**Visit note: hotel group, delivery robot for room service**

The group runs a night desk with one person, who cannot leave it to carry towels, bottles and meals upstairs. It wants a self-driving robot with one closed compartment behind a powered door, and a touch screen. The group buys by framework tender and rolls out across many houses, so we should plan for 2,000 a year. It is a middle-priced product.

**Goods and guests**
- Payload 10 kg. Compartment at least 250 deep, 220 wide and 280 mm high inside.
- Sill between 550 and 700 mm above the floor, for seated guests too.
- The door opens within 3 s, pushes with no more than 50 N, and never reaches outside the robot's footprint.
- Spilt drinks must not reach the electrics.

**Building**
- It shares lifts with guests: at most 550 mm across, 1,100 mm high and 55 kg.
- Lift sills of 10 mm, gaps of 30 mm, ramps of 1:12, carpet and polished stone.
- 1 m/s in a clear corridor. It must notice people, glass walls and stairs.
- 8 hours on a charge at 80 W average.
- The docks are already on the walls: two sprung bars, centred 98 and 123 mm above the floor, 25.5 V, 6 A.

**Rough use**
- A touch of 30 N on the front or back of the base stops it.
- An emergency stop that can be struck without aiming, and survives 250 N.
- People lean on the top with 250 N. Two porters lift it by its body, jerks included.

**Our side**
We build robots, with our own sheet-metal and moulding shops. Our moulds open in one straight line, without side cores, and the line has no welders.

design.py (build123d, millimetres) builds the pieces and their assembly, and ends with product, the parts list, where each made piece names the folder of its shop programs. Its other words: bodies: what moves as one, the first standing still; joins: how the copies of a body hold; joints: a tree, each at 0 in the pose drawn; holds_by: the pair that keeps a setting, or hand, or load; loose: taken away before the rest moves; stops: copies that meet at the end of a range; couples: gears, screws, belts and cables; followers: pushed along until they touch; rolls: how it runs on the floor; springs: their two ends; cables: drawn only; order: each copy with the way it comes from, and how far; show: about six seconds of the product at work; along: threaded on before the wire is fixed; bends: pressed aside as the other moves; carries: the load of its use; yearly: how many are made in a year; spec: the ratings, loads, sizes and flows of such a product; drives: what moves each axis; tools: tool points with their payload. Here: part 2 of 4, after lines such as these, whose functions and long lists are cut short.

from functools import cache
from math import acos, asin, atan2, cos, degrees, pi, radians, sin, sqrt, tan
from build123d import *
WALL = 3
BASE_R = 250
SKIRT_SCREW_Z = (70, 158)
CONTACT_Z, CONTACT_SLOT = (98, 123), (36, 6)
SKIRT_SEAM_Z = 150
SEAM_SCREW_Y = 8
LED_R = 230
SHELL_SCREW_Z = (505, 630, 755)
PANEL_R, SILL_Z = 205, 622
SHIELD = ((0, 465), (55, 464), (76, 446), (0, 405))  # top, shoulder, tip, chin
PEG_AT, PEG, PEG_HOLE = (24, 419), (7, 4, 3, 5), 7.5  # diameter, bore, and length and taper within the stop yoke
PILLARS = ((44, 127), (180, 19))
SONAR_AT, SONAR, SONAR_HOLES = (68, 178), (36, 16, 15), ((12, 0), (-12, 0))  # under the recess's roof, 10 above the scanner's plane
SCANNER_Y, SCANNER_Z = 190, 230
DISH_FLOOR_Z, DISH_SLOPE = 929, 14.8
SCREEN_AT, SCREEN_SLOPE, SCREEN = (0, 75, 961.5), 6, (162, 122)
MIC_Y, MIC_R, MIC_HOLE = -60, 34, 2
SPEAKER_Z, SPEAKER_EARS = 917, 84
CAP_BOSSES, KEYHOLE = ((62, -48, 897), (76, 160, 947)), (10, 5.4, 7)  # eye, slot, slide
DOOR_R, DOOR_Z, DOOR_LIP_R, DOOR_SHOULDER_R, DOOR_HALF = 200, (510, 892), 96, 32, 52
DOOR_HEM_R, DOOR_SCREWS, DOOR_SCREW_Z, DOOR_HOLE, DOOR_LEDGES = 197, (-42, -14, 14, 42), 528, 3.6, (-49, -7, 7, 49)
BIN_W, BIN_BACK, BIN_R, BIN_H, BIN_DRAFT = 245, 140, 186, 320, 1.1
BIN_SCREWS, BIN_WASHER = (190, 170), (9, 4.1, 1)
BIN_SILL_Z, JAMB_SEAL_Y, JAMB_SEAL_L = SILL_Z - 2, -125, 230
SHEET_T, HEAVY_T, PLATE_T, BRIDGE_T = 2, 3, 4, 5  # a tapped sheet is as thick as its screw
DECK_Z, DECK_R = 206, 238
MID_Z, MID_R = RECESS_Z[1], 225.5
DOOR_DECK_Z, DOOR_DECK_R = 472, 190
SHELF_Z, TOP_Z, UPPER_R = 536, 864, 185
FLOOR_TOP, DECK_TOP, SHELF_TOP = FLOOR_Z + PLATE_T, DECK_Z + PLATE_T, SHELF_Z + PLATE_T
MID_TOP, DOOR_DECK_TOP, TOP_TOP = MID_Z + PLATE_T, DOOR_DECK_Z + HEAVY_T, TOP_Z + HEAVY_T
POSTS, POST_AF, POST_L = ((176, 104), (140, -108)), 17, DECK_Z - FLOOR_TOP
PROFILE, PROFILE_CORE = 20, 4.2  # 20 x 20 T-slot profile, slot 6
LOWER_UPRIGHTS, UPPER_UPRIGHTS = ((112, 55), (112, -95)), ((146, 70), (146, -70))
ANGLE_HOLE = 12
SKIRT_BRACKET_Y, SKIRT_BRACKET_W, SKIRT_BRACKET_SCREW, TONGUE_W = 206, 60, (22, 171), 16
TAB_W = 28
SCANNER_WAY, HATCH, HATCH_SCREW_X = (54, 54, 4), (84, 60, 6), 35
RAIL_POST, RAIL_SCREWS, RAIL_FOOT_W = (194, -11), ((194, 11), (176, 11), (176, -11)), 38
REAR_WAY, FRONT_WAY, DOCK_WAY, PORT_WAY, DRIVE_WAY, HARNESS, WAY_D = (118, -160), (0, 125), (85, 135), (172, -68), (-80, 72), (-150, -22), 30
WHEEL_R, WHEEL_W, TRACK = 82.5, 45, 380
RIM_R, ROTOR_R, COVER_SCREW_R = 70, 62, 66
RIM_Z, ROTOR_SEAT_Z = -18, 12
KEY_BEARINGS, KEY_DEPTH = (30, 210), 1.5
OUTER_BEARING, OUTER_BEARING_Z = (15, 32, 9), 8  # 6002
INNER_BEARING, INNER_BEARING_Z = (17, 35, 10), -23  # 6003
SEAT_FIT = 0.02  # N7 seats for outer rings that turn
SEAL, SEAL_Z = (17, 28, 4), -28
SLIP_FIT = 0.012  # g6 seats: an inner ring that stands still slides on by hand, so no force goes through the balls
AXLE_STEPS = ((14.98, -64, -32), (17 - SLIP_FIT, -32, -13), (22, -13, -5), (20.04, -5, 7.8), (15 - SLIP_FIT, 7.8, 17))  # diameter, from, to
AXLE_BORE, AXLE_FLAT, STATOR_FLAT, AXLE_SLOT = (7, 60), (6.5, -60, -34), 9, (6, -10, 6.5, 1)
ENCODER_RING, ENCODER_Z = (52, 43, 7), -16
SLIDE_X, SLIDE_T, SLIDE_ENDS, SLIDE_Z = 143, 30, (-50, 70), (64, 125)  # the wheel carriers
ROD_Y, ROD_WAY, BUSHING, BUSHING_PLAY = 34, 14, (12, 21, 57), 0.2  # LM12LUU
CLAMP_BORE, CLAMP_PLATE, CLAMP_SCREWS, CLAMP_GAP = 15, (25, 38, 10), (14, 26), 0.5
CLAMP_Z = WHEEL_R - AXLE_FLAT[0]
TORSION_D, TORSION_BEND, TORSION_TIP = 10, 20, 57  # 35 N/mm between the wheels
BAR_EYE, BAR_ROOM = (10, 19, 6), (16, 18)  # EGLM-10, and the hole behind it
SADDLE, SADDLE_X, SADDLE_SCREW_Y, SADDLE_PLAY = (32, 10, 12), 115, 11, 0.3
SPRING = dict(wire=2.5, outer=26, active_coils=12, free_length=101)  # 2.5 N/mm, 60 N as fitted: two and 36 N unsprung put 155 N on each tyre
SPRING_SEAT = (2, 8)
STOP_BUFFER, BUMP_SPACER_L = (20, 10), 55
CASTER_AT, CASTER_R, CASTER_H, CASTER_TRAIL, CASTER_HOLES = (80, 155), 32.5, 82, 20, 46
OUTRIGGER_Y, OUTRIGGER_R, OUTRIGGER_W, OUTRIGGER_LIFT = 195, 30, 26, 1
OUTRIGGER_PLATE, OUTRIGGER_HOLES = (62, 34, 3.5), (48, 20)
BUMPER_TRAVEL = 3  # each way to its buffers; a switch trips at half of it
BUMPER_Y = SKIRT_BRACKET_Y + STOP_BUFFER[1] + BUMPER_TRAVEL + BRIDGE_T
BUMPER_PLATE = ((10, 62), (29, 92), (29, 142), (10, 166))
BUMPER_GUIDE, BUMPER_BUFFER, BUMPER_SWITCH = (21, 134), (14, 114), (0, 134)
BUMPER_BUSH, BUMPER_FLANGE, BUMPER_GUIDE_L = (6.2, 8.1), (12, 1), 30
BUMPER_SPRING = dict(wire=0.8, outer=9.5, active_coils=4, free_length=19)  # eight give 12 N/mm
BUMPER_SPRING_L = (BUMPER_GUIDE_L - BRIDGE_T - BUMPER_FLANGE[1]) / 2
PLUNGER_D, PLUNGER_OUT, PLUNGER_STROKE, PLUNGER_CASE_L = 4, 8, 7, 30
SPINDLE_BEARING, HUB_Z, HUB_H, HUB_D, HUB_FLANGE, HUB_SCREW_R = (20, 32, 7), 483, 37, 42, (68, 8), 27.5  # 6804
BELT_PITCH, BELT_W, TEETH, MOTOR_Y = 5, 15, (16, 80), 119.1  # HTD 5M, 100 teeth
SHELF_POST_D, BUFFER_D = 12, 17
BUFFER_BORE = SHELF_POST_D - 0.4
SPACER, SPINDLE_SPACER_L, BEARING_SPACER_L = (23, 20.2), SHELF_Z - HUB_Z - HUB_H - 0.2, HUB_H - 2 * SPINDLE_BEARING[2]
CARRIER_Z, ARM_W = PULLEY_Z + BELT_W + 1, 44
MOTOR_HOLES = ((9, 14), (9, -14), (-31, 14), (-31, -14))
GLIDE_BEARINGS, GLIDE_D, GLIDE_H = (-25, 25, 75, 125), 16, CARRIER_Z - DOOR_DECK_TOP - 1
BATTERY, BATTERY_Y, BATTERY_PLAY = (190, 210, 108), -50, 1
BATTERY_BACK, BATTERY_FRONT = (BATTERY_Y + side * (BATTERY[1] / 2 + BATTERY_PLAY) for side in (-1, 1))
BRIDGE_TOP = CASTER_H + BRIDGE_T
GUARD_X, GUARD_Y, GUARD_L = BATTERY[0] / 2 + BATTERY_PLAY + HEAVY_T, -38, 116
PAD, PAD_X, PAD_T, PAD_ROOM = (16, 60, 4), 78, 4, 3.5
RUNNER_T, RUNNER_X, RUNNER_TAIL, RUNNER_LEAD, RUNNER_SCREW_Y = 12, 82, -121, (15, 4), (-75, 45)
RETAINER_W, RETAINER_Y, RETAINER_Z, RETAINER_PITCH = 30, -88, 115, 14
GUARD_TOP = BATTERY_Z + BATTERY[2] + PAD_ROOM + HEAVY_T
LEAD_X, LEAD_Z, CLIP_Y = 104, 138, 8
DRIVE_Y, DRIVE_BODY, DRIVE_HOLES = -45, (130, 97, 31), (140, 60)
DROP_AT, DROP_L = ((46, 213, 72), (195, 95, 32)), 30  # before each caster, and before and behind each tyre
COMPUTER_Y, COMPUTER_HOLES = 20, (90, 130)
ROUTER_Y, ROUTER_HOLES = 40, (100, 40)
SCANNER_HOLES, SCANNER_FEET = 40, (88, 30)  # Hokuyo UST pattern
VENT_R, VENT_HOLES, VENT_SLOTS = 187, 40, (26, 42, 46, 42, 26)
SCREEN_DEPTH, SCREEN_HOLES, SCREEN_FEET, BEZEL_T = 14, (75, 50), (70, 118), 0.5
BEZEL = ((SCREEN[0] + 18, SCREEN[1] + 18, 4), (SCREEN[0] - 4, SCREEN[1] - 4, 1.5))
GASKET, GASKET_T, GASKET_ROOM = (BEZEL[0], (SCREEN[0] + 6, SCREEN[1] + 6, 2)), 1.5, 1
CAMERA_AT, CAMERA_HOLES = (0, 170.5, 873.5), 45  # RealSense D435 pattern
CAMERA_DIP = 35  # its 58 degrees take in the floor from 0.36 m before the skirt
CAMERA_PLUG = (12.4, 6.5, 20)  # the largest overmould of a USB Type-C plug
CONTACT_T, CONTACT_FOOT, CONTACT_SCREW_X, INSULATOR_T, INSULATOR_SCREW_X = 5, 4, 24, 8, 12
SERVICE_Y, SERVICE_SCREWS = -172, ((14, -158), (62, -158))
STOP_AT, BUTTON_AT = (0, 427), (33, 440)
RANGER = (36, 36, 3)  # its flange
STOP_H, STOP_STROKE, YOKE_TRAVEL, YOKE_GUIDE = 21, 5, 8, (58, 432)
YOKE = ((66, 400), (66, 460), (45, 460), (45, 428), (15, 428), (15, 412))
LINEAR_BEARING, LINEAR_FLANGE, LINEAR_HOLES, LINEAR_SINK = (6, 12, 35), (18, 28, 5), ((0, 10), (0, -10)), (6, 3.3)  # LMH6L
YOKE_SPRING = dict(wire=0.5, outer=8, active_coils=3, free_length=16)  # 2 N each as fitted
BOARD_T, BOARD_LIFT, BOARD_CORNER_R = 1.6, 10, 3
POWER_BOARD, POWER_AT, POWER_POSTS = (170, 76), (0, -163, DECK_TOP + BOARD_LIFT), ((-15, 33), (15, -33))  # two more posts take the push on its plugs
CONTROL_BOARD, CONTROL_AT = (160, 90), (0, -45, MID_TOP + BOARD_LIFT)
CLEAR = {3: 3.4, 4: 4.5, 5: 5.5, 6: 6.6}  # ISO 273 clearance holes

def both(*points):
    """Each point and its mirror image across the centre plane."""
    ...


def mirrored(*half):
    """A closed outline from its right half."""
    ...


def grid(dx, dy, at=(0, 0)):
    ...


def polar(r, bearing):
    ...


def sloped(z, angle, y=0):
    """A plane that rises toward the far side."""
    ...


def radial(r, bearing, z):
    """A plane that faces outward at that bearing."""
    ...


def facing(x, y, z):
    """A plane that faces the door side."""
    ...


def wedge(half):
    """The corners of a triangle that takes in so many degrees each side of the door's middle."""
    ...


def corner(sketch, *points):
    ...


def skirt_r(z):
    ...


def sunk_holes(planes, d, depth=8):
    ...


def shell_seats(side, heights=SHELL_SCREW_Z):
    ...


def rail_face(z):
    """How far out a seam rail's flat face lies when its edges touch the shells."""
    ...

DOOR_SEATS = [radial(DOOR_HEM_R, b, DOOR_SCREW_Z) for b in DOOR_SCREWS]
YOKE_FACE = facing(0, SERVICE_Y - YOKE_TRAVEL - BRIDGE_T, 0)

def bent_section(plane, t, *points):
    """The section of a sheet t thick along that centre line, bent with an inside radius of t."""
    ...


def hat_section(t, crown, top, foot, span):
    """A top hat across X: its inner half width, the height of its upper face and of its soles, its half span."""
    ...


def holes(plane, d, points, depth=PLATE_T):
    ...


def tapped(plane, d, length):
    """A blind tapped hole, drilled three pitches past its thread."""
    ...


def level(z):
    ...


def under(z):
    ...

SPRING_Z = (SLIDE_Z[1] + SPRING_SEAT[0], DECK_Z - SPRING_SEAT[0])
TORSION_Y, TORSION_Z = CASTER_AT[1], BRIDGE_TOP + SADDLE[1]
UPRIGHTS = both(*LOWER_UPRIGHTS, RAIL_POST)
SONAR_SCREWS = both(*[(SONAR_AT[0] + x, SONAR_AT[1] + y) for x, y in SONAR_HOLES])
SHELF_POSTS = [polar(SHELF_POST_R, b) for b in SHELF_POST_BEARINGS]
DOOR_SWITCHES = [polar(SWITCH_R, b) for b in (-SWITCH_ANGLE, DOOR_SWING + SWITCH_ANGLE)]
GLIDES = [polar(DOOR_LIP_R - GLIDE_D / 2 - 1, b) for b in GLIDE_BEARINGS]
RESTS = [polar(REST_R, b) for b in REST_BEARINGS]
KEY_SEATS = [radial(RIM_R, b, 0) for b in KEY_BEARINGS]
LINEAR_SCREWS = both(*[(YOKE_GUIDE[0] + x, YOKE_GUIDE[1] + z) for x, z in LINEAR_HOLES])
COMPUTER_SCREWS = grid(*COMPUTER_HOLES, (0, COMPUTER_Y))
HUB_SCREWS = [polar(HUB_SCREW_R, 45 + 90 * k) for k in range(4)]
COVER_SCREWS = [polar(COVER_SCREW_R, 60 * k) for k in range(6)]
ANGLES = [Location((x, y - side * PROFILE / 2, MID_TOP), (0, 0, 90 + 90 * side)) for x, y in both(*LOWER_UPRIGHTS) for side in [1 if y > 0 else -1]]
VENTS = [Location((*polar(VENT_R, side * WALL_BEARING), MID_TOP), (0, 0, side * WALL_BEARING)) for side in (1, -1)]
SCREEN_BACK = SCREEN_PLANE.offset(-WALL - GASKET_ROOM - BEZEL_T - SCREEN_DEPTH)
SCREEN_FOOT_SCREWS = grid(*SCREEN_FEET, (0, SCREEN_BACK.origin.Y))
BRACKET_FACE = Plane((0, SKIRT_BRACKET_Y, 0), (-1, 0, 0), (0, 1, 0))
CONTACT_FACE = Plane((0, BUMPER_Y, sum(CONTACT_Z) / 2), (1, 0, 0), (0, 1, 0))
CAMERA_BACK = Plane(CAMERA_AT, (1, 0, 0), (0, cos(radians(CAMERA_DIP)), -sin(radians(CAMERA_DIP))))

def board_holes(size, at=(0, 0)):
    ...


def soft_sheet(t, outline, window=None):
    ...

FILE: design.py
def make_skirt_bracket():
    """Guides the bumper and takes its knocks: the foot is screwed to the caster bridge, and the tongue bears in a notch of the deck. Two wings hold drop sensors.

    A knock at 0.3 m/s, 2.7 J, squeezes the buffers by 3 mm with 1.6 kN, which is 100 MPa in the web.
    """
    web, foot, shoulder = SKIRT_BRACKET_Y - BRIDGE_T / 2, BRIDGE_TOP + BRIDGE_T / 2, DECK_Z - 0.5
    half, heel, relief, (x, y, _) = SKIRT_BRACKET_W / 2, SKIRT_BRACKET_SCREW[1] - 8, SKIRT_BRACKET_Y - 16, DROP_AT[0]
    with BuildPart() as part:
        with BuildSketch(level(BRIDGE_TOP)) as wings:
            Polygon(*mirrored((half, heel), (x + 10, relief), (x + 10, y + 9), (x - 10, y + 9), (x - 10, relief)), align=None)
            fillet(wings.vertices(), 2.5)
        extrude(amount=BRIDGE_T)
        extrude(bent_section(Plane.YZ, BRIDGE_T, (relief - 5, foot), (web, foot), (web, shoulder)), half, both=True)
        with BuildSketch(facing(0, SKIRT_BRACKET_Y, shoulder)) as tongue:
            Rectangle(TONGUE_W, PLATE_T, align=(Align.CENTER, Align.MIN))
            chamfer(tongue.vertices().group_by(Axis.Y)[-1], 1)
        extrude(amount=BRIDGE_T)
        holes(level(foot), 5, both(SKIRT_BRACKET_SCREW))
        holes(level(foot), 8, both((x, y)))
        for d, at in ((BUMPER_BUSH[1], BUMPER_GUIDE), (6, BUMPER_BUFFER), (8, BUMPER_SWITCH)):
            holes(BRACKET_FACE, d, both(at), BRIDGE_T)
    return part.part


def make_bumper_plate():
    """One at each end carries the skirt on two guides. A push of 25 N on the skirt trips a switch, and the drive stops."""
    top = level(BRIDGE_T)
    with BuildPart() as part:
        with BuildSketch() as outline:
            Polygon(*mirrored(*BUMPER_PLATE), align=None)
            fillet(outline.vertices(), 4)
        extrude(amount=BRIDGE_T)
        holes(top, 5, both(BUMPER_GUIDE), BRIDGE_T)
        holes(top, 3, [(0, z) for z in SKIRT_SCREW_Z] + both((INSULATOR_SCREW_X, sum(CONTACT_Z) / 2)), BRIDGE_T)
    return part.part


def make_bumper_spring():
    return coil(BUMPER_SPRING, BUMPER_SPRING_L)


def make_skirt_tab():
    """Joins the skirt halves across their seam."""
    with BuildPart() as part:
        with BuildSketch():
            RectangleRounded(TAB_W - 2, 12, 3)
        extrude(amount=HEAVY_T)
        holes(level(HEAVY_T), 3, both((SEAM_SCREW_Y, 0)))
    return part.part


def make_contact_insulator():
    with BuildPart() as part:
        with BuildSketch():
            RectangleRounded(66, 40, 4)
        extrude(amount=INSULATOR_T)
        holes(level(INSULATOR_T), CLEAR[3], both((INSULATOR_SCREW_X, 0)), INSULATOR_T)
        holes(level(INSULATOR_T), 1.7, grid(2 * CONTACT_SCREW_X, CONTACT_Z[1] - CONTACT_Z[0]), INSULATOR_T)
    return part.part


def make_charging_contact():
    """A solid tongue that stands in the skirt's slot and gives way with the bumper; the dock's bars are sprung."""
    reach, half = BASE_R - BUMPER_Y - INSULATOR_T, (CONTACT_SLOT[0] - CONTACT_SLOT[1]) / 2
    with BuildPart() as part:
        with BuildSketch() as outline:
            Polygon(*mirrored((31, 0), (31, CONTACT_FOOT), (half, CONTACT_FOOT), (half, reach)), align=None)
            fillet(corner(outline, *both((half, reach))), 2)
        extrude(amount=CONTACT_T)
        holes(facing(0, 0, CONTACT_T / 2), 2.4, both((CONTACT_SCREW_X, 0)), CONTACT_FOOT)
    return part.part


def make_scanner_bracket():
    with BuildPart() as part:
        extrude(hat_section(SHEET_T, 31, SCANNER_Z - DECK_TOP, 0, 51), 25, both=True)
        holes(level(SCANNER_Z - DECK_TOP), CLEAR[3], grid(SCANNER_HOLES, SCANNER_HOLES))
        holes(level(SHEET_T), CLEAR[3], grid(*SCANNER_FEET))
    return part.part


def profile_outline():
    edge = PROFILE / 2
    slot = ((edge - 0.6, edge), (3.1, edge), (3.1, 8.2), (5.5, 8.2), (5.5, 6.6), (2.8, 3.9))
    return [tuple(Vector(p).rotate(Axis.Z, 90 * k))[:2] for k in range(4) for p in mirrored(*slot)]


def upright(length):
    with BuildPart() as part:
        with BuildSketch():
            Polygon(*profile_outline(), align=None)
            Circle(PROFILE_CORE / 2, mode=Mode.SUBTRACT)
        extrude(amount=length)
        for end in (under(0), level(length)):
            holes(end, 5, [(0, 0)], 16)
    return part.part


def make_lower_upright():
    return upright(DOOR_DECK_Z - DECK_TOP)


def make_upper_upright():
    return upright(TOP_Z - SHELF_TOP)


def make_mid_deck():
    """Roofs the scanner's recess, through whose slots the fan draws air in and out, and carries control board, router and sonars."""
    top = level(MID_TOP)
    with BuildPart() as part:
        with BuildSketch(level(MID_Z)) as outline:
            Circle(MID_R)
            split(bisect_by=Plane.XZ.offset(-1), keep=Keep.BOTTOM)
            Rectangle(260, 226)
            fillet(outline.vertices(), 4)
            with Locations(*both(*LOWER_UPRIGHTS)):
                RectangleRounded(PROFILE + 0.6, PROFILE + 0.6, 1, mode=Mode.SUBTRACT)
            with Locations((0, SCANNER_Y)):
                RectangleRounded(*SCANNER_WAY, mode=Mode.SUBTRACT)
        extrude(amount=PLATE_T)
        holes(top, CLEAR[4], both(*PILLARS))
        holes(top, WAY_D, [FRONT_WAY])
        holes(top, 10, COMPUTER_SCREWS)  # for the driver
        holes(top, 9, both(SONAR_AT))
        holes(top, CLEAR[3], SONAR_SCREWS)
        holes(top, 3, board_holes(CONTROL_BOARD, CONTROL_AT) + grid(*ROUTER_HOLES, (0, ROUTER_Y)) + both((HATCH_SCREW_X, SCANNER_Y)))
        for angle in ANGLES:
            holes(Plane(angle), 4, [(0, ANGLE_HOLE)])
        holes(Plane(VENTS[0]), 3, grid(VENT_HOLES, VENT_HOLES))
        for vent in VENTS:
            with BuildSketch(Plane(vent)):
                for k, length in enumerate(VENT_SLOTS):
                    with Locations((0, 9 * (k - 2))):
                        SlotOverall(length, 5)
            extrude(amount=-PLATE_T, mode=Mode.SUBTRACT)
    return part.part


def make_scanner_hatch():
    with BuildPart() as part:
        with BuildSketch():
            RectangleRounded(*HATCH)
        extrude(amount=SHEET_T)
        holes(level(SHEET_T), CLEAR[3], both((HATCH_SCREW_X, 0)))
    return part.part


def make_door_deck():
    top = level(DOOR_DECK_TOP)
    with BuildPart() as part:
        with BuildSketch(level(DOOR_DECK_Z)):
            Circle(DOOR_DECK_R)
            RectangleRounded(2 * RAIL_POST[0] + PROFILE + 2, 48, 4)
            with Locations(*[(x, y + MOTOR_Y) for x, y in MOTOR_HOLES]):
                SlotCenterToCenter(3, CLEAR[4], rotation=90, mode=Mode.SUBTRACT)  # belt tension
            with Locations((0, MOTOR_Y)):
                SlotCenterToCenter(3, 12, rotation=90, mode=Mode.SUBTRACT)
        extrude(amount=HEAVY_T)
        holes(top, 56, both((52, -45), (55, 52)))
        holes(top, WAY_D, [HARNESS])
        holes(top, 8, DOOR_SWITCHES)
        holes(top, CLEAR[6], [(0, 0)])
        holes(top, CLEAR[5], UPRIGHTS)
        holes(top, CLEAR[4], SHELF_POSTS + RESTS + both(*SERVICE_SCREWS))
        holes(top, 5, both(*RAIL_SCREWS))
    return part.part


def make_bin_shelf():
    top = level(SHELF_TOP)
    with BuildPart() as part:
        with BuildSketch(level(SHELF_Z)) as outline:
            Circle(UPPER_R)
            Rectangle(346, 320, mode=Mode.INTERSECT)
            fillet(outline.vertices(), 10)
        extrude(amount=PLATE_T)
        holes(top, WAY_D, [HARNESS])
        holes(top, CLEAR[5], both(*UPPER_UPRIGHTS))
        holes(top, 4, grid(*BIN_SCREWS))
        sunk_holes([(*p, SHELF_TOP) for p in [(0, 0), *SHELF_POSTS]], 4)
    return part.part


def make_top_frame():
    """Roofs the bin and carries screen, cap and door glides. The depth camera hangs under its leaning flange, and the cap's near studs slide into keyholes."""
    top, mid, edge, (eye, slot, slide) = level(TOP_TOP), TOP_Z + HEAVY_T / 2, 155, KEYHOLE
    tip = CAMERA_BACK.from_local_coords((0, -12, -HEAVY_T / 2))
    knee = tip.Y - (tip.Z - mid) * tan(radians(CAMERA_DIP))
    with BuildPart() as part:
        with BuildSketch(level(TOP_Z)) as outline:
            Polygon(*mirrored((158, -90), (173, -55), (173, 62), (130, 130), (84, 168), (66, 168), (58, edge)), align=None)
            fillet(outline.vertices(), 5)
            for x, y, _ in both(CAP_BOSSES[0]):
                with Locations((x, y - slide)):
                    Circle(eye / 2, mode=Mode.SUBTRACT)
                with Locations((x, y - slide / 2)):
                    SlotCenterToCenter(slide, slot, rotation=90, mode=Mode.SUBTRACT)
        extrude(amount=HEAVY_T)
        extrude(bent_section(Plane.YZ, HEAVY_T, (edge - 5, mid), (knee, mid), (tip.Y, tip.Z)), 40, both=True)
        holes(CAMERA_BACK, CLEAR[3], both((CAMERA_HOLES / 2, 0)))
        holes(top, WAY_D, [HARNESS])
        holes(top, CLEAR[5], both(*UPPER_UPRIGHTS))
        holes(top, CLEAR[4], both(CAP_BOSSES[1][:2]) + GLIDES)
        holes(top, CLEAR[3], SCREEN_FOOT_SCREWS)
    return part.part


def make_screen_bracket():
    foot, centre = TOP_TOP + HEAVY_T / 2, SCREEN_BACK.origin.Y
    near, far = (tuple(SCREEN_BACK.from_local_coords((0, y, -HEAVY_T / 2)))[1:] for y in (-47, 47))
    with BuildPart() as part:
        extrude(bent_section(Plane.YZ, HEAVY_T, (centre - 67, foot), (near[0], foot), near, far, (far[0], foot), (centre + 67, foot)), 45, both=True)
        holes(SCREEN_BACK, CLEAR[3], grid(*SCREEN_HOLES))
        holes(level(foot), 3, SCREEN_FOOT_SCREWS)
    return part.part


def make_screen_bezel():
    return soft_sheet(BEZEL_T, *BEZEL)


def make_screen_gasket():
    return soft_sheet(GASKET_T, *GASKET)


def make_seam_rail():
    """Stands outside the door's path and takes the screws of both shells. One screw of its foot goes into an upright, which leads a lift straight down to the deck.

    Lifted by the shells, each rail bears 245 N at 17 mm from that screw: 56 MPa, a quarter of its yield.
    """
    foot, top, (x, _) = DOOR_DECK_TOP + PLATE_T / 2, SHELL_SCREW_Z[-1] + 12, RAIL_POST
    heel = RAIL_SCREWS[-1][0] - 8
    with BuildPart() as part:
        extrude(bent_section(Plane.XZ, PLATE_T, (x, foot), *[(rail_face(z) - PLATE_T / 2, z) for z in (foot, top)]), TAB_W / 2, both=True)
        with BuildSketch(level(DOOR_DECK_TOP)):
            with Locations((heel, 0)):
                RectangleRounded(x + 8 - heel, RAIL_FOOT_W, 4, align=(Align.MIN, Align.CENTER))
        extrude(amount=PLATE_T)
        holes(level(foot), CLEAR[5], [RAIL_POST, *RAIL_SCREWS])
        for seat in shell_seats(1)[::2] + shell_seats(-1)[::2]:
            holes(seat, 3, [(0, 0)], 10)
    return part.part


def make_service_panel():
    face, top = SERVICE_Y + PLATE_T / 2, DOOR_DECK_Z - PLATE_T / 2
    with BuildPart() as part:
        extrude(bent_section(Plane.YZ, PLATE_T, (face + 19, top), (face, top), (face, SHIELD[3][1] - 5)), 74, both=True)
        holes(level(top), 4, both(*SERVICE_SCREWS))
        holes(facing(0, face, 0), 16.2, both(STOP_AT, BUTTON_AT))  # IEC 60947-5-1, 16 mm
        holes(facing(0, face, 0), YOKE_SPRING["outer"] + 1, both(YOKE_GUIDE))
        holes(facing(0, face, 0), 3, LINEAR_SCREWS)
    return part.part


def make_stop_yoke():
    """Carries the shield window on two guides in ball bushings. It lands on the service panel, which takes a hard blow off the switch.

    Of its 8 mm the gap takes 0.9, the switch 5, and the pad 0.5 under the switch's 20 N. The 1.6 in reserve squeeze the pad to 90 N.
    """
    with BuildPart() as part:
        with BuildSketch() as outline:
            Polygon(*mirrored(*YOKE), align=None)
            fillet(outline.vertices(), 4)
        extrude(amount=BRIDGE_T)
        holes(level(BRIDGE_T), 5, both(YOKE_GUIDE), BRIDGE_T)
        holes(level(BRIDGE_T), PEG_HOLE, both(PEG_AT), BRIDGE_T)
    return part.part


def make_yoke_spring():
    return coil(YOKE_SPRING, YOKE_TRAVEL + PLATE_T)


# ---------------------------------------------------------------- Hub motors and suspension
def turned(*points, chamfers=(), size=0.5, fillets=()):
    """A piece turned about Z from its half section."""
    with BuildPart() as part:
        with BuildSketch(Plane.XZ) as section:
            Polygon(*points, align=None)
            if chamfers:
                chamfer(corner(section, *[points[k] for k in chamfers]), size)
            if fillets:
                fillet(corner(section, *[points[k] for k in fillets]), 2)
        revolve()
    return part.part


def tube(outside, bore, length, z=0):
    with BuildPart() as part:
        with BuildSketch(level(z)):
            Circle(outside / 2)
            if bore:
                Circle(bore / 2, mode=Mode.SUBTRACT)
        extrude(amount=length)
    return part.part


def coil(spring, length):
    return tube(spring["outer"], spring["outer"] - 2 * spring["wire"], length)


def axle_section():
    return [(0, AXLE_STEPS[0][1]), *[(d / 2, z) for d, *ends in AXLE_STEPS for z in ends], (0, AXLE_STEPS[-1][2])]


def make_axle():
    """Stands still: one flat clocks it in the carrier's clamp, the other takes the stator's torque. The lead comes in by a slot within the stator and leaves through the bore."""
    start, (bore, deep), (slot, near, far, past) = AXLE_STEPS[0][1], AXLE_BORE, AXLE_SLOT
    with BuildPart() as part:
        add(turned(*axle_section(), chamfers=(1, 3, 8, 10)))
        add(turned((0, start), (bore / 2, start), (bore / 2, start + deep), (0, start + deep + 0.3 * bore)), mode=Mode.SUBTRACT)
        for x, z0, z1 in (AXLE_FLAT, (STATOR_FLAT, *AXLE_STEPS[3][1:])):
            with Locations((x, 0, z0)):
                Box(5, 20, z1 - z0, align=(Align.MIN, Align.CENTER, Align.MIN), mode=Mode.SUBTRACT)
        with BuildSketch(Plane.YZ.offset(past)):
            with Locations((0, (near + far) / 2)):
                SlotOverall(far - near, slot, rotation=90)
        extrude(amount=-15, mode=Mode.SUBTRACT)
    return part.part


def hub_section():
    face, seat, floor = WHEEL_W / 2, (OUTER_BEARING[1] - SEAT_FIT) / 2, OUTER_BEARING_Z + OUTER_BEARING[2]
    return [(0, floor + 1.5), (seat - 3, floor + 1.5), (seat - 2.5, floor), (seat, floor), (seat, OUTER_BEARING_Z), (seat + 5, OUTER_BEARING_Z), (seat + 6, face - 4.5),
            (ROTOR_R - 4, face - 4.5), (ROTOR_R - 2, ROTOR_SEAT_Z), (ROTOR_R, ROTOR_SEAT_Z), (ROTOR_R, RIM_Z), (RIM_R, RIM_Z), (RIM_R, face), (0, face)]


def make_wheel_hub():
    with BuildPart() as part:
        add(turned(*hub_section(), chamfers=(4, 10, 12), fillets=(6, 7)))
        for x, y in COVER_SCREWS:
            tapped(Plane((x, y, RIM_Z), z_dir=(0, 0, -1)), 4, 10)
        for seat in KEY_SEATS:
            holes(seat, 5, [(0, 0)], 10)
    return part.part


def cover_section():
    face, seat, mouth, seal = -WHEEL_W / 2, (INNER_BEARING[1] - SEAT_FIT) / 2, INNER_BEARING_Z + INNER_BEARING[2], SEAL[1] / 2
    pilot = ENCODER_RING[1] / 2 - 0.02  # centres the encoder's ring
    return [(10, SEAL_Z - 2), (seat + 5, SEAL_Z - 2), (seat + 5, face), (RIM_R - 0.3, face), (RIM_R - 0.3, RIM_Z), (ROTOR_R - 0.02, RIM_Z), (ROTOR_R - 0.02, RIM_Z + 3),
            (ROTOR_R - 4, RIM_Z + 3), (ROTOR_R - 5, RIM_Z), (pilot + 5, RIM_Z), (pilot + 3, ENCODER_Z), (pilot, ENCODER_Z), (pilot, mouth), (seat, mouth),
            (seat, INNER_BEARING_Z), (seal, INNER_BEARING_Z), (seal, SEAL_Z), (10, SEAL_Z)]


def make_hub_cover():
    with BuildPart() as part:
        add(turned(*cover_section(), chamfers=(6, 12, 13, 15), fillets=(8, 9)))
        holes(level(RIM_Z), CLEAR[4], COVER_SCREWS, 5)
    return part.part


def make_tyre():
    with BuildPart() as part:
        add(tube(2 * WHEEL_R, 2 * RIM_R, WHEEL_W, -WHEEL_W / 2))
        fillet(part.edges().filter_by(GeomType.CIRCLE).group_by(SortBy.RADIUS)[-1], 8)
    return part.part


def make_wheel_carrier():
    """Slides upright on two rods, so thrust and braking leave the tyre's load as it is. A plate in its underside squeezes the axle's flat.

    Laden, the tyres bear 310 N of 585. From rest at a sill, either way, the casters need 170 N of thrust: a friction of 0.55, and 7 N m a wheel.
    A stop at 1.5 m/s2 needs a friction of 0.29 on the level and 0.45 down a ramp of 1:12.
    """
    (tail, nose), (sole, top) = SLIDE_ENDS, SLIDE_Z
    roof, rods = CLAMP_Z + CLAMP_GAP, [(0, ROD_Y), (0, -ROD_Y)]
    with BuildPart() as part:
        with Locations((0, tail, sole)):
            Box(SLIDE_T, nose - tail, top - sole, align=(Align.CENTER, Align.MIN, Align.MIN))
        holes(Plane.YZ, CLAMP_BORE, [(0, WHEEL_R)], SLIDE_T)
        holes(level(top), BUSHING[1], rods, BUSHING[2] + BUSHING_PLAY)
        holes(facing(0, nose, TORSION_Z), BAR_EYE[1], [(0, 0)], BAR_EYE[2])
        chamfer([mouth.edge() for face in part.faces().filter_by(GeomType.PLANE) for mouth in face.inner_wires()], 0.5)
        holes(level(top), ROD_WAY, rods, top - sole)
        holes(facing(0, nose, TORSION_Z), BAR_ROOM[0], [(0, 0)], BAR_ROOM[1])
        with Locations((0, 0, sole)):
            Box(SLIDE_T, CLAMP_PLATE[1] + 1, 2 * (roof - sole), mode=Mode.SUBTRACT)
        for x, y in grid(*CLAMP_SCREWS):
            tapped(Plane((x, y, roof), z_dir=(0, 0, -1)), 5, 12)
    return part.part


def make_axle_clamp():
    with BuildPart() as part:
        Box(*CLAMP_PLATE, align=(Align.CENTER, Align.CENTER, Align.MIN))
        holes(Plane.XY, CLEAR[5], grid(*CLAMP_SCREWS), CLAMP_PLATE[2])
    return part.part


def make_guide_rod():
    """Also a post between the bottom plate and the deck."""
    with BuildPart() as part:
        add(tube(BUSHING[0], 0, POST_L))
        chamfer(part.edges().filter_by(GeomType.CIRCLE), 0.5)
        for end in (under(0), level(POST_L)):
            tapped(end, 6, 14)
    return part.part


def make_anti_roll_bar():
    """Holds the body upright on the wheels' track, and twists when one wheel rides higher. Its legs slide in ball eyes of the carriers, and pull out once its saddles are off."""
    leg = TORSION_TIP - TORSION_Y
    with BuildPart() as part:
        with BuildLine():
            FilletPolyline((SLIDE_X, leg), (SLIDE_X, 0), (-SLIDE_X, 0), (-SLIDE_X, leg), radius=TORSION_BEND)
        with BuildSketch(facing(SLIDE_X, leg, 0)):
            Circle(TORSION_D / 2)
        sweep()
    return part.part


def make_bar_saddle():
    """Half of a bearing of the anti-roll bar."""
    length, high, thick = SADDLE
    with BuildPart() as part:
        with BuildSketch():
            Rectangle(length, high, align=(Align.CENTER, Align.MIN))
            Circle((TORSION_D + SADDLE_PLAY) / 2, mode=Mode.SUBTRACT)
        extrude(amount=thick)
        holes(facing(0, 0, thick / 2), CLEAR[4], both((SADDLE_SCREW_Y, 0)), high)
    return part.part


def seat_section():
    (flange, high), rim, bore = SPRING_SEAT, SPRING["outer"] / 2, BUSHING[0] / 2 + 0.25
    spigot = rim - SPRING["wire"] - 0.25
    return [(bore, 0), (rim, 0), (rim, flange), (spigot, flange), (spigot, high), (bore, high)]


def make_spring_seat():
    return turned(*seat_section(), chamfers=(4,), size=2)


def make_wheel_spring():
    return coil(SPRING, SPRING_Z[1] - SPRING_Z[0])


# ---------------------------------------------------------------- Door drive
def spindle_section():
    seat, shoulder, top = SPINDLE_BEARING[0] / 2, HUB_Z - DOOR_DECK_TOP, SHELF_Z - DOOR_DECK_TOP
    return [(0, 0), (seat + 1.5, 0), (seat + 1.5, shoulder), (seat - SLIP_FIT / 2, shoulder), (seat - SLIP_FIT / 2, top), (0, top)]


def make_spindle():
    with BuildPart() as part:
        add(turned(*spindle_section(), chamfers=(4,)))
        tapped(under(0), 6, 15)
        tapped(level(SHELF_Z - DOOR_DECK_TOP), 4, 11)
    return part.part

def make_spindle_spacer():
    return tube(*SPACER, SPINDLE_SPACER_L)


def make_bearing_spacer():
    """Stands between the inner rings of the door's bearings."""
    return tube(*SPACER, BEARING_SPACER_L)


def door_hub_section():
    seat, wide, flange, neck = (SPINDLE_BEARING[1] - SEAT_FIT) / 2, SPINDLE_BEARING[2], HUB_FLANGE[0] / 2, HUB_D / 2 - 0.02
    return [(seat, 0), (flange, 0), (flange, HUB_FLANGE[1]), (neck, HUB_FLANGE[1]), (neck, HUB_H), (seat, HUB_H), (seat, HUB_H - wide), (seat - 2, HUB_H - wide),
            (seat - 2, wide), (seat, wide)]


def make_door_hub():
    with BuildPart() as part:
        add(turned(*door_hub_section(), chamfers=(0, 4, 5)))
        holes(Plane.XY, 4, HUB_SCREWS, HUB_FLANGE[1])
    return part.part


def make_door_carrier():
    """An arm from the hub to a rim. The door stands on four flat ledges, which set it upright, and is screwed to four tabs."""
    tab_w, mid = 16, CARRIER_Z + HEAVY_T / 2
    tab = -sqrt((DOOR_HEM_R - WALL) ** 2 - tab_w**2 / 4) + HEAVY_T / 2
    with BuildPart() as part:
        with BuildSketch(level(CARRIER_Z)) as outline:
            Circle(185)
            Circle(163, mode=Mode.SUBTRACT)
            Polygon(*wedge(DOOR_HALF + 2), align=None, mode=Mode.INTERSECT)
            Rectangle(ARM_W, 170, align=(Align.CENTER, Align.MAX))
            Circle(36)
            fillet(outline.vertices(), 5)
            with Locations(*[Location(polar(DOOR_HEM_R - 10, b), b) for b in DOOR_LEDGES]):
                RectangleRounded(12, 22, 2)
        extrude(amount=HEAVY_T)
        for b in DOOR_SCREWS:
            extrude(bent_section(Plane(Rot(0, 0, b) * Plane.YZ.location), HEAVY_T, (-175, mid), (tab, mid), (tab, DOOR_SCREW_Z + 7)), tab_w / 2, both=True)
        holes(level(mid), HUB_D + 0.3, [(0, 0)])
        holes(level(mid), CLEAR[4], HUB_SCREWS)
        for seat in DOOR_SEATS:
            holes(seat, 3, [(0, 0)], 8)
    return part.part


def make_shelf_post():
    with BuildPart() as part:
        add(tube(SHELF_POST_D, 0, SHELF_Z - DOOR_DECK_TOP))
        for end in (under(0), level(SHELF_Z - DOOR_DECK_TOP)):
            tapped(end, 4, 11)
    return part.part


def make_door_buffer():
    return tube(BUFFER_D, BUFFER_BORE, 44)


def make_door_glide():
    """Four stand behind the door's lip and three under the carrier's rim, 1 mm off: they take a push or a lean on the door."""
    with BuildPart() as part:
        add(turned((0, 0), (GLIDE_D / 2, 0), (GLIDE_D / 2, GLIDE_H), (0, GLIDE_H), chamfers=(2,), size=3))
        tapped(under(0), 4, 15)
    return part.part


# ---------------------------------------------------------------- Circuit boards
def board(size):
    with BuildPart() as part:
        with BuildSketch():
            RectangleRounded(*size, BOARD_CORNER_R)
        extrude(amount=BOARD_T)
        holes(Plane.XY, 3.2, board_holes(size))
    return part.part


def make_power_board():
    return board(POWER_BOARD)


def make_control_board():
    return board(CONTROL_BOARD)


# ---------------------------------------------------------------- Bought parts, to their catalogue sizes
def hexagon(flats, length, z=0):
    with BuildPart() as part:
        with BuildSketch(level(z)):
            RegularPolygon(flats / 2, 6, major_radius=False)
        extrude(amount=length)
    return part.part


def block(width, depth, height, z=0, radius=2, at=(0, 0)):
    with BuildPart() as part:
        with BuildSketch(Plane((*at, z))):
            RectangleRounded(width, depth, radius)
        extrude(amount=height)
    return part.part


def screw(d, length, head, key):
    """head: its half section from the shank outward and up."""
    top = head[-1][1]
    with BuildPart() as part:
        add(turned((0, -length), (0.38 * d, -length), (d / 2, 0.12 * d - length), *head, (0, top)))
        add(hexagon(key, 0.35 * d, top - 0.35 * d), mode=Mode.SUBTRACT)
    return part.part


@cache
def cap_screw(d, length):
    r = {3: 2.75, 4: 3.5, 5: 4.25, 6: 5}[d]
    return screw(d, length, ((d / 2, 0), (r, 0), (r, d)), max(d - 1, 2.5))


@cache
def button_screw(d, length):
    r = {3: 2.85, 4: 3.8, 5: 4.75, 6: 5.25}[d]
    return screw(d, length, ((d / 2, 0), (r, 0), (r, 0.1 * d), (0.45 * d, 0.55 * d)), {3: 2, 4: 2.5, 5: 3, 6: 4}[d])


@cache
def sunk_screw(d, length):
    return screw(d, length, ((d / 2, -0.62 * d), (1.12 * d, 0)), {3: 2, 4: 2.5}[d])


@cache
def tapping_screw(d, length):
    return screw(d, length, ((d / 2, 0), (0.95 * d, 0), (0.95 * d, 0.5 * d), (0.6 * d, 0.8 * d)), 0.6 * d)


def shoulder_screw(d, thread, shoulder, length, head, high):
    """Its origin is the shoulder's end, which bears on the work."""
    r = shoulder / 2 - 0.015
    return screw(d, thread, ((d / 2, 0), (r, 0), (r, length), (head / 2, length), (head / 2, length + high)), 0.6 * d)


def nut(d, flats, height):
    with BuildPart() as part:
        add(hexagon(flats, height))
        Hole(d / 2)
    return part.part


def spacer(d, flats, length, stud):
    """A male-female hexagon spacer; its stud points down."""
    with BuildPart() as part:
        add(hexagon(flats, length))
        add(tube(d, 0, stud, -stud))
        add(tube(d, 0, 8, length - 8), mode=Mode.SUBTRACT)
    return part.part


def inner_ring(bore, outside, width):
    return tube(bore + 0.32 * (outside - bore), bore, width)


def outer_ring(bore, outside, width):
    r = (bore + 0.32 * (outside - bore)) / 2 + 0.25
    return turned((r, 0), (outside / 2, 0), (outside / 2, width), (r, width), chamfers=(1, 2), size=0.3)


def make_stator():
    with BuildPart() as part:
        with BuildSketch(level(-10)):
            Circle(54.5)
            Circle(32, mode=Mode.SUBTRACT)
            with PolarLocations(0, 27, 180 / 27):
                Polygon((37, -1.8), (52, -3.5), (53, -1), (56, -1), (56, 1), (53, 1), (52, 3.5), (37, 1.8), align=None, mode=Mode.SUBTRACT)
        extrude(amount=20)
        with BuildSketch(*[radial(38, 90 + 360 * k / 27, 0) for k in range(27)]):
            SlotOverall(28, 8.4, rotation=90)
        extrude(amount=13)
        add(turned((10, -5), (33, -5), (33, -1), (15, -1), (15, 6), (10, 6)))
        with Locations((STATOR_FLAT + 1, 0, 0.5)):
            Box(2, 12, 11)
        with Locations((-12, 0, 3)):
            Box(8, AXLE_SLOT[0], 8, mode=Mode.SUBTRACT)  # the lead's way to the axle
    return part.part


def make_magnet_ring():
    with BuildPart() as part:
        with BuildSketch(level(-ROTOR_SEAT_Z)):
            Circle(ROTOR_R + 0.04)  # shrunk into the hub
            Circle(55, mode=Mode.SUBTRACT)
            with PolarLocations(56, 30):
                Rectangle(4, 1.2, mode=Mode.SUBTRACT)
            with Locations(*[Location(polar(ROTOR_R, b), b) for b in KEY_BEARINGS]):
                Rectangle(5.1, 2 * KEY_DEPTH, mode=Mode.SUBTRACT)  # keyways: a warm hub loses its grip
        extrude(amount=2 * ROTOR_SEAT_Z)
    return part.part


def make_encoder_head():
    with BuildPart() as part:
        add(tube(62, AXLE_STEPS[2][0] + 0.05, 1.6, -6.6))  # centred on the axle's collar
        for b in (0, 180, 270):
            add(block(6, 6, 1.6, -8.2, 0.5, polar(24, b)))
    return part.part


def make_ball_bushing():
    bore, outside, length = BUSHING
    inner, outer = bore / 2 + 0.015, outside / 2 - 0.005
    return turned((inner, 0), (outer, 0), (outer, length), (inner, length), chamfers=(1, 2))


def make_bar_eye():
    bore, outside, width = BAR_EYE
    inner, outer = bore / 2 + 0.05, outside / 2 + 0.04
    return turned((inner, -1.5), (inner + 1.5, -1.5), (inner + 2.5, 0), (outer, 0), (outer, width), (inner + 2.5, width), (inner + 1.5, width + 1.5), (inner, width + 1.5))


def make_bumper_bush():
    (bore, hole), (flange, t) = BUMPER_BUSH, BUMPER_FLANGE
    inner, outer = bore / 2, hole / 2 + 0.04
    return turned((inner, 0.5 - BRIDGE_T), (outer, 0.5 - BRIDGE_T), (outer, 0), (flange / 2, 0), (flange / 2, t), (inner, t), chamfers=(1,), size=0.3)


def make_bumper_switch():
    bore, floor = PLUNGER_D / 2 + 0.05, -PLUNGER_OUT - PLUNGER_STROKE
    return turned((0, -PLUNGER_CASE_L), (4, -PLUNGER_CASE_L), (4, 0), (bore, 0), (bore, floor), (0, floor))


def make_bumper_plunger():
    return turned((0, -PLUNGER_OUT), (PLUNGER_D / 2, -PLUNGER_OUT), (PLUNGER_D / 2, PLUNGER_OUT), (0, PLUNGER_OUT), chamfers=(2,))


def make_stop_buffer():
    with BuildPart() as part:
        add(tube(STOP_BUFFER[0], 0, STOP_BUFFER[1]))
        add(tube(6, 0, 10, -10))
    return part.part


def make_bump_spacer():
    with BuildPart() as part:
        add(hexagon(13, BUMP_SPACER_L))
        for z in (0, BUMP_SPACER_L):
            holes(level(z), 6, [(0, 0)], 15)
    return part.part


def make_linear_bearing():
    bore, outside, length = LINEAR_BEARING
    with BuildPart() as part:
        add(block(*LINEAR_FLANGE, radius=8))
        add(tube(outside, 0, length))
        Hole(bore / 2)
        holes(Plane.XY, CLEAR[3], LINEAR_HOLES, LINEAR_FLANGE[2])
        holes(level(LINEAR_FLANGE[2]), LINEAR_SINK[0], LINEAR_HOLES, LINEAR_SINK[1])
    return part.part


def make_caster_plate():
    with BuildPart() as part:
        add(block(60, 60, 2.5, CASTER_H - 2.5, 6))
        add(tube(40, 0, 5.5, CASTER_H - 8))
        add(tube(10.1, 0, 6, CASTER_H - 8), mode=Mode.SUBTRACT)
        holes(level(CASTER_H), CLEAR[5], grid(CASTER_HOLES, CASTER_HOLES))
    return part.part


def make_caster_fork():
    crown = CASTER_H - 14
    with BuildPart() as part:
        with BuildSketch(Plane.YZ) as leg:
            Polygon((-CASTER_TRAIL - 9, CASTER_R - 8), (-CASTER_TRAIL + 5, CASTER_R - 8), (16, crown), (-16, crown), align=None)
            fillet(leg.vertices().group_by(Axis.Y)[0], 5)
        extrude(amount=13, both=True)
        Box(20.4, 100, 2 * CASTER_H, mode=Mode.SUBTRACT)
        add(tube(42, 0, 6, crown))
        add(tube(10, 0, 11.5, crown))
        with Locations((0, -CASTER_TRAIL, CASTER_R)):
            Cylinder(3, 29, rotation=(0, 90, 0))
    return part.part


def make_caster_wheel():
    with BuildPart() as part:
        add(tube(2 * CASTER_R, 6.1, 20, -10))
        fillet(part.edges().filter_by(GeomType.CIRCLE).group_by(SortBy.RADIUS)[-1], 5)
    return part.part


def make_outrigger_fork():
    (_, depth, t), axle = OUTRIGGER_PLATE, OUTRIGGER_LIFT + OUTRIGGER_R
    with BuildPart() as part:
        with BuildSketch(Plane.YZ) as leg:
            Polygon(*mirrored((8, axle - 8), (depth / 2, CASTER_H - t)), align=None)
            fillet(leg.vertices().group_by(Axis.Y)[0], 5)
        extrude(amount=OUTRIGGER_W / 2 + 1 + t, both=True)
        Box(OUTRIGGER_W + 2, 100, 2 * CASTER_H, mode=Mode.SUBTRACT)
        add(block(*OUTRIGGER_PLATE, CASTER_H - t, 4))
        with Locations((0, 0, axle)):
            Cylinder(3, OUTRIGGER_W + 12, rotation=(0, 90, 0))
        holes(level(CASTER_H), CLEAR[5], grid(*OUTRIGGER_HOLES))
    return part.part


def make_outrigger_wheel():
    """An omni wheel needs no room to swivel, so it stands 60 beyond the leading casters, just clear of the floor, and catches a push after 1 degree."""
    row, orbit, half = OUTRIGGER_W / 4, OUTRIGGER_R - 6, 10
    end = sqrt(OUTRIGGER_R**2 - half**2) - orbit
    with BuildPart() as roller:
        with BuildSketch():
            with BuildLine():
                tread = ThreePointArc((end, -half), (OUTRIGGER_R - orbit, 0), (end, half))
                Polyline(tread @ 1, (0, half), (0, -half), tread @ 0)
            make_face()
        revolve(axis=Axis.Y)
    with BuildPart() as part:
        Cylinder(orbit - 2, OUTRIGGER_W + 1.6)
        for side in (1, -1):
            with Locations((0, 0, side * row)):
                with PolarLocations(orbit, 5, 18 + 18 * side):
                    add(roller.part)
        Hole(3.05)
    return part.part


def make_door_motor():
    with BuildPart() as part:
        add(block(58, 40, 34, -34, 5, (-11, 0)))
        with Locations((-68, 0, -18)):
            Cylinder(15.5, 57, rotation=(0, 90, 0))
        with Locations((-102, 0, -18)):
            Cylinder(13, 12, rotation=(0, 90, 0))
        holes(Plane.XY, 8.06, [(0, 0)], 20)
        holes(Plane.XY, 4, MOTOR_HOLES, 8)
    return part.part


def make_door_motor_shaft():
    with BuildPart() as part:
        add(tube(8, 0, 45, -20))
        with Locations((0, 4.5, 15)):
            Box(8, 2, 20, mode=Mode.SUBTRACT)
    return part.part


def tip_r(teeth):
    return teeth * BELT_PITCH / (2 * pi) - 0.57


def toothed(teeth):
    """The outline of an HTD 5M pulley."""
    with BuildSketch() as sketch:
        Circle(tip_r(teeth))
        with PolarLocations(tip_r(teeth) - 0.5, teeth):
            Circle(1.6, mode=Mode.SUBTRACT)
    return sketch.sketch


def make_door_pulley():
    with BuildPart() as part:
        extrude(toothed(TEETH[1]), BELT_W + 1)
        Hole(HUB_D / 2)
        chamfer(part.edges().filter_by(GeomType.CIRCLE).filter_by(lambda e: abs(e.radius - HUB_D / 2) < 0.1), 0.5)
        holes(Plane.XY, CLEAR[4], HUB_SCREWS, 20)
    return part.part


def make_motor_pulley():
    with BuildPart() as part:
        extrude(toothed(TEETH[0]), BELT_W + 1)
        for z in (-1, BELT_W + 1):
            add(tube(28, 0, 1, z))
        add(tube(19, 0, 10, -11))
        holes(Plane.XY, 8.02, [(0, 0)], 20)
        holes(facing(0, 10, -6), 4, [(0, 0)], 8)
    return part.part


def belt_outline(thickness):
    small, large = (tip_r(n) + thickness for n in TEETH)
    leave = 90 + degrees(asin((large - small) / MOTOR_Y))
    (x0, y0), (x1, y1) = polar(large, leave), polar(small, leave)
    with BuildSketch() as sketch:
        with BuildLine():
            ThreePointArc((-x0, y0), (0, -large), (x0, y0))
            ThreePointArc((x1, y1 + MOTOR_Y), (0, small + MOTOR_Y), (-x1, y1 + MOTOR_Y))
            for side in (1, -1):
                Line((side * x0, y0), (side * x1, y1 + MOTOR_Y))
        make_face()
    return sketch.sketch


def make_door_belt():
    with BuildPart() as part:
        extrude(belt_outline(1.5), BELT_W, dir=(0, 0, 1))
        extrude(belt_outline(0.03), BELT_W, dir=(0, 0, 1), mode=Mode.SUBTRACT)
    return part.part


def make_battery():
    with BuildPart() as part:
        add(block(*BATTERY, radius=8))
        chamfer(part.faces().sort_by(Axis.Z)[-1].edges(), 2)
        with BuildSketch(Plane((0, -BATTERY[1] / 2, BATTERY[2] / 2))):  # pull strap
            RectangleRounded(110, 56, 14)
            RectangleRounded(106, 52, 12, mode=Mode.SUBTRACT)
        extrude(amount=22)
    return part.part


def cased_unit(body, flange, pattern, fins=0):
    """An electronic unit on a mounting flange, with cooling fins on top."""
    with BuildPart() as part:
        add(block(*flange, 2))
        add(block(*body, radius=3))
        holes(Plane.XY, CLEAR[3], grid(*pattern))
        if fins:
            with BuildSketch(level(body[2] - 6)):
                with GridLocations(body[0] / (fins + 2), 0, fins, 1):
                    Rectangle(5, body[1] + 2)
            extrude(amount=6, mode=Mode.SUBTRACT)
    return part.part


def make_servo_drive():
    return cased_unit(DRIVE_BODY, (150, DRIVE_BODY[1]), DRIVE_HOLES, 11)


def make_computer():
    return cased_unit((120, 120, 48), (120, 140), COMPUTER_HOLES, 11)


def make_router():
    with BuildPart() as part:
        add(cased_unit((90, 60, 25), (110, 60), ROUTER_HOLES))
        with Locations(*both((32, 15, 25))):
            add(tube(6.35, 0, 6))
    return part.part


def make_antenna():
    return turned((3.175, 0), (5, 0), (5, 25), (3.5, 85), (0, 86), (0, 7), (3.175, 7))


def make_scanner():
    with BuildPart() as part:
        add(block(50, 50, 35, radius=4))
        add(turned((0, 35), (24, 35), (21, 62), (21, 70), (0, 70), chamfers=(3,), size=2))
        holes(Plane.XY, 3, grid(SCANNER_HOLES, SCANNER_HOLES), 6)
    return part.part


def make_depth_camera():
    with BuildPart() as part:
        with BuildSketch():
            SlotOverall(90, 25)
        extrude(amount=25)
        holes(level(25), 9, both((30, 0), (11, 0)), 1)
        holes(Plane.XY, 3, both((CAMERA_HOLES / 2, 0)), 5)
        with BuildSketch(Plane((-44, 0, 12.5), (0, 0, 1), (-1, 0, 0))):  # its lead's plug
            RectangleRounded(*CAMERA_PLUG[:2], 2)
        extrude(amount=CAMERA_PLUG[2] + 1)
    return part.part


def make_screen():
    with BuildPart() as part:
        add(block(SCREEN[0] + 20, SCREEN[1] + 20, SCREEN_DEPTH, radius=5))
        holes(Plane.XY, 3, grid(*SCREEN_HOLES), 6)
    return part.part


def make_fan():
    with BuildPart() as part:
        add(block(50, 50, 10, radius=4))
        add(tube(47, 22, 10), mode=Mode.SUBTRACT)
        with Locations((0, 0, 5)):
            with PolarLocations(17.3, 7):
                Box(14, 9, 1, rotation=(40, 0, 0))
        holes(Plane.XY, CLEAR[3], grid(VENT_HOLES, VENT_HOLES), 10)
    return part.part


def make_fan_guard():
    with BuildPart() as part:
        with BuildSketch():
            RectangleRounded(50, 50, 4)
            for k, r in enumerate((23.5, 17.5, 16, 10, 8.5)):
                Circle(r, mode=Mode.ADD if k % 2 else Mode.SUBTRACT)
            for angle in (45, 135):
                Rectangle(48, 1.5, rotation=angle)
        extrude(amount=2)
        holes(Plane.XY, CLEAR[3], grid(VENT_HOLES, VENT_HOLES))
    return part.part


def make_speaker():
    with BuildPart() as part:
        add(block(30, 70, 16, -7, 4))
        add(block(12, SPEAKER_EARS + 10, 2, -2, 5))
        with BuildSketch(level(9)):
            SlotOverall(60, 24, rotation=90)
        extrude(amount=-3, taper=45, mode=Mode.SUBTRACT)
        holes(Plane.XY, 3.2, [(0, SPEAKER_EARS / 2), (0, -SPEAKER_EARS / 2)])
    return part.part


def make_microphone_array():
    with BuildPart() as part:
        add(tube(2 * MIC_R + 8, 0, 2.5))
        add(block(16, 16, 7))
    return part.part


def make_led_strip():
    return turned((LED_R - 0.02, 0), (LED_R + 2, 0), (LED_R + 2, 10), (LED_R - 0.14, 10))


def make_door_seal():
    """A pile strip behind the sill, whose tips wipe the door."""
    with BuildPart() as part:
        with BuildSketch(level(SILL_Z - 10)):
            Circle(PANEL_R - WALL)
            Circle(DOOR_R - 0.1, mode=Mode.SUBTRACT)
            Polygon(*wedge(DOOR_HALF - 5), align=None, mode=Mode.INTERSECT)
        extrude(amount=5)
    return part.part


def bin_spread(z):
    """How far the bin's outside stands beyond its floor's plan at that height."""
    return WALL + (z - SHELF_TOP) * tan(radians(BIN_DRAFT))


def make_sill_seal():
    """Closes the slot from the bin's lip to the door's path."""
    low, reach, half = BIN_SILL_Z - 10, DOOR_R - WALL - 1, 38
    with BuildPart() as part:
        with BuildSketch(Plane((0, 0, 0), (*polar(1, -half), 0), (*polar(1, -half - 90), 0))):
            Polygon((BIN_R + bin_spread(low), low), (reach, low), (reach, BIN_SILL_Z), (BIN_R + bin_spread(BIN_SILL_Z), BIN_SILL_Z), align=None)
        revolve(revolution_arc=2 * half)
    return part.part


def make_jamb_seal():
    """Closes the gap from the bin's side to the door's path against fingers."""
    with BuildPart() as part:
        with BuildSketch():
            Polygon((0, 12), (0, 0), (8.2, -13.8), (9.5, -13), (1.5, 0.5), (1.5, 12), align=None)
        extrude(amount=JAMB_SEAL_L / 2, both=True)
    return part.part


def make_sonar():
    """Looks straight ahead. The two beams meet 55 before the skirt, and take in the whole path from 250."""
    with BuildPart() as part:
        add(block(*SONAR, -SONAR[2]))
        holes(facing(0, SONAR[1] / 2, -SONAR[2] / 2), 10, both((7, 0)), 1)
        holes(Plane.XY, 3, SONAR_HOLES, 6)
    return part.part


def make_stop_button():
    floor = -3 - STOP_STROKE
    return turned((0, -30), (7, -30), (7, -12), (8, -12), (8, 0), (10, 0), (10, 4), (6.05, 4), (6.05, floor), (0, floor))


def make_stop_mushroom():
    return turned((0, -3), (6, -3), (6, 11), (13, 11), (13, 17), (9, STOP_H), (0, STOP_H))


def make_push_button():
    return turned((0, -26), (7, -26), (7, -12), (8, -12), (8, 0), (9, 0), (8.5, 2), (6, 2), (6, 3), (0, 3))


def make_port():
    return turned((0, -14), (3.2, -14), (3.2, -10), (4, -10), (4, 0), (5.5, 0), (5, 1.5), (3, 1.5), (3, -7), (0, -7))


def make_charger_inlet():
    return turned((0, -14), (5, -14), (5, -11), (6, -11), (6, 0), (7.5, 0), (7, 1.5), (4.8, 1.5), (4.8, -8), (0, -8))


def make_range_sensor():
    """Rides on the bumper; its nose stands in the door skirt's upper slot, with nothing before it."""
    slot = (CONTACT_Z[0] - CONTACT_Z[1]) / 2
    with BuildPart() as part:
        add(block(*RANGER))
        add(block(RANGER[0], 11, 20, at=(0, slot)))
        add(block(CONTACT_SLOT[0] - 8, CONTACT_T, BASE_R - BUMPER_Y - 1, at=(0, slot)))
        holes(Plane.XY, CLEAR[3], both((INSULATOR_SCREW_X, 0)))
    return part.part


def make_cable_bushing():
    r = WAY_D / 2
    return turned((r - 2, -7), (r + 0.4, -7), (r + 0.4, 0), (r + 2, 0), (r + 2, 1.5), (r - 2, 1.5), chamfers=(1, 5))


def make_cable_clip():
    rise = LEAD_X - GUARD_X
    with BuildPart() as part:
        add(block(20, 20, 2))
        with BuildSketch(Plane.YZ):
            with Locations((0, rise / 2 + 2.5)):
                RectangleRounded(8, rise + 3, 1.5)
            with Locations((0, rise)):
                Circle(2.5, mode=Mode.SUBTRACT)
        extrude(amount=5, both=True)
    return part.part


def make_angle():
    with BuildPart() as part:
        with BuildSketch(Plane.YZ):
            Polygon((0, 0), (20, 0), (20, 3), (3, 20), (0, 20), align=None)
        extrude(amount=8.5, both=True)
        with Locations((0, 13, 13)):
            Box(13, 20, 20, mode=Mode.SUBTRACT)
        for face in (Plane.XY, Plane.XZ):
            holes(face, CLEAR[4], [(0, ANGLE_HOLE)])
    return part.part


def make_slot_nut():
    with BuildPart() as part:
        with BuildSketch(Plane.XZ):
            Polygon(*mirrored((3.2, -5.2), (4.8, -3.6), (4.8, -1.8), (2.9, -1.8), (2.9, -0.6)), align=None)
        extrude(amount=5, both=True)
        Hole(2)
    return part.part


# ---------------------------------------------------------------- Where every copy stands
def on(plane, points):
    return [plane.location * Pos(*p) for p in points]


def above(z, points):
    return [Location((*p[:2], z)) for p in points]


def below(z, points):
    return [Location((*p[:2], z), (180, 0, 0)) for p in points]


def twice(*places):
    """Those places, and the same turned half round the robot's axis."""
    return [Rot(0, 0, a) * place for a in (0, 180) for place in places]


def outward(x, y, z):
    """That place and its mirror image, each facing away from the centre plane."""
    return [Location((side * x, y, z), (0, 90 * side, 0)) for side in (1, -1)]


def jamb_seat(side):
    z, lean = BIN_SILL_Z + JAMB_SEAL_L / 2, tan(radians(BIN_DRAFT))
    return Plane((side * (BIN_W / 2 + bin_spread(z)), JAMB_SEAL_Y, z), (side, 0, -lean), (lean, side * lean, side)).location


def sunk(seats):
    return [seat.location * Pos(0, 0, -0.03) for seat in seats]


HOME = [Location()]
WHEEL = Plane((TRACK / 2, 0, WHEEL_R), (0, 0, -1), (1, 0, 0)).location
SERVICE_FACE = facing(0, SERVICE_Y, 0)
TAB_SEAT = Plane((sqrt((skirt_r(SKIRT_SEAM_Z + 5) - WALL) ** 2 - (TAB_W / 2 - 1) ** 2) - HEAVY_T, 0, SKIRT_SEAM_Z), (0, 1, 0), (1, 0, 0))
BOARD_SCREWS = [(*p, at[2]) for size, at in ((POWER_BOARD, POWER_AT), (CONTROL_BOARD, CONTROL_AT)) for p in board_holes(size, at)]
FLIP = Rot(180, 0, 0)
ACROSS = Rot(0, 90, 0)
GUARDS = [Pos(0, GUARD_Y) * place for place in twice(*HOME)]
YOKE_BACK, SERVICE_BACK = YOKE_FACE.offset(-BRIDGE_T), SERVICE_FACE.offset(-PLATE_T)
BUMPER_BACK = BRACKET_FACE.offset(STOP_BUFFER[1] + BUMPER_TRAVEL)
BRACKET_BACK = BRACKET_FACE.offset(-BRIDGE_T)
MIC_SEAT = sloped(DISH_FLOOR_Z + MIC_Y * tan(radians(DISH_SLOPE)), DISH_SLOPE, MIC_Y).offset(-WALL).location * FLIP
PLACES = {
    "Far skirt": [Rot(0, 0, 180)],
    "Side strip": twice(Rot(0, 0, 90)),
    "Post": [place * Rot(0, 0, 30) for place in above(FLOOR_TOP, both(*POSTS))],
    "Caster bridge": twice(*HOME),
    "Battery pad": [guard * Pos(PAD_X, 0, GUARD_TOP - HEAVY_T - PAD_T) for guard in GUARDS],
    "Battery guard": GUARDS,
    "Battery runner": [Plane.YZ.offset(side * RUNNER_X - RUNNER_T / 2).location for side in (1, -1)],
    "Battery retainer": [Location((0, BATTERY_BACK - HEAVY_T, RETAINER_Z), (-90, 0, 0))],
    "Scanner hatch": [Pos(0, SCANNER_Y, MID_TOP)],
    "Screen gasket": [SCREEN_BACK.offset(SCREEN_DEPTH + BEZEL_T).location],
    "Skirt bracket": twice(*HOME),
    "Bumper plate": twice(BUMPER_BACK.location),
    "Bumper bush": twice(*on(BRACKET_FACE, both(BUMPER_GUIDE))),
    "Bumper guide": twice(*[place * FLIP for place in on(BUMPER_BACK, both(BUMPER_GUIDE))]),
    "Bumper spring": twice(*on(BRACKET_FACE.offset(BUMPER_FLANGE[1]), both(BUMPER_GUIDE)), *[place * FLIP for place in on(BRACKET_BACK, both(BUMPER_GUIDE))]),
    "Bumper buffer": twice(*on(BRACKET_FACE, both(BUMPER_BUFFER))),
    **dict.fromkeys(("Bumper switch", "Bumper plunger"), twice(*on(BUMPER_BACK.offset(-PLUNGER_OUT), [BUMPER_SWITCH]))),
    "Skirt tab": twice(TAB_SEAT.location),
    "Contact insulator": [CONTACT_FACE.location],
    "Charging contact": [Pos(0, BUMPER_Y + INSULATOR_T, z - CONTACT_T / 2) for z in CONTACT_Z],
    "Scanner bracket": [Pos(0, SCANNER_Y, DECK_TOP)],
    "Lower upright": above(DECK_TOP, UPRIGHTS),
    "Upper upright": above(SHELF_TOP, both(*UPPER_UPRIGHTS)),
    "Screen bezel": [SCREEN_BACK.offset(SCREEN_DEPTH).location],
    "Seam rail": twice(*HOME),
    **dict.fromkeys(("Axle", "Wheel hub", "Hub cover", "Tyre", "Stator", "Magnet ring", "Encoder head"), twice(WHEEL)),
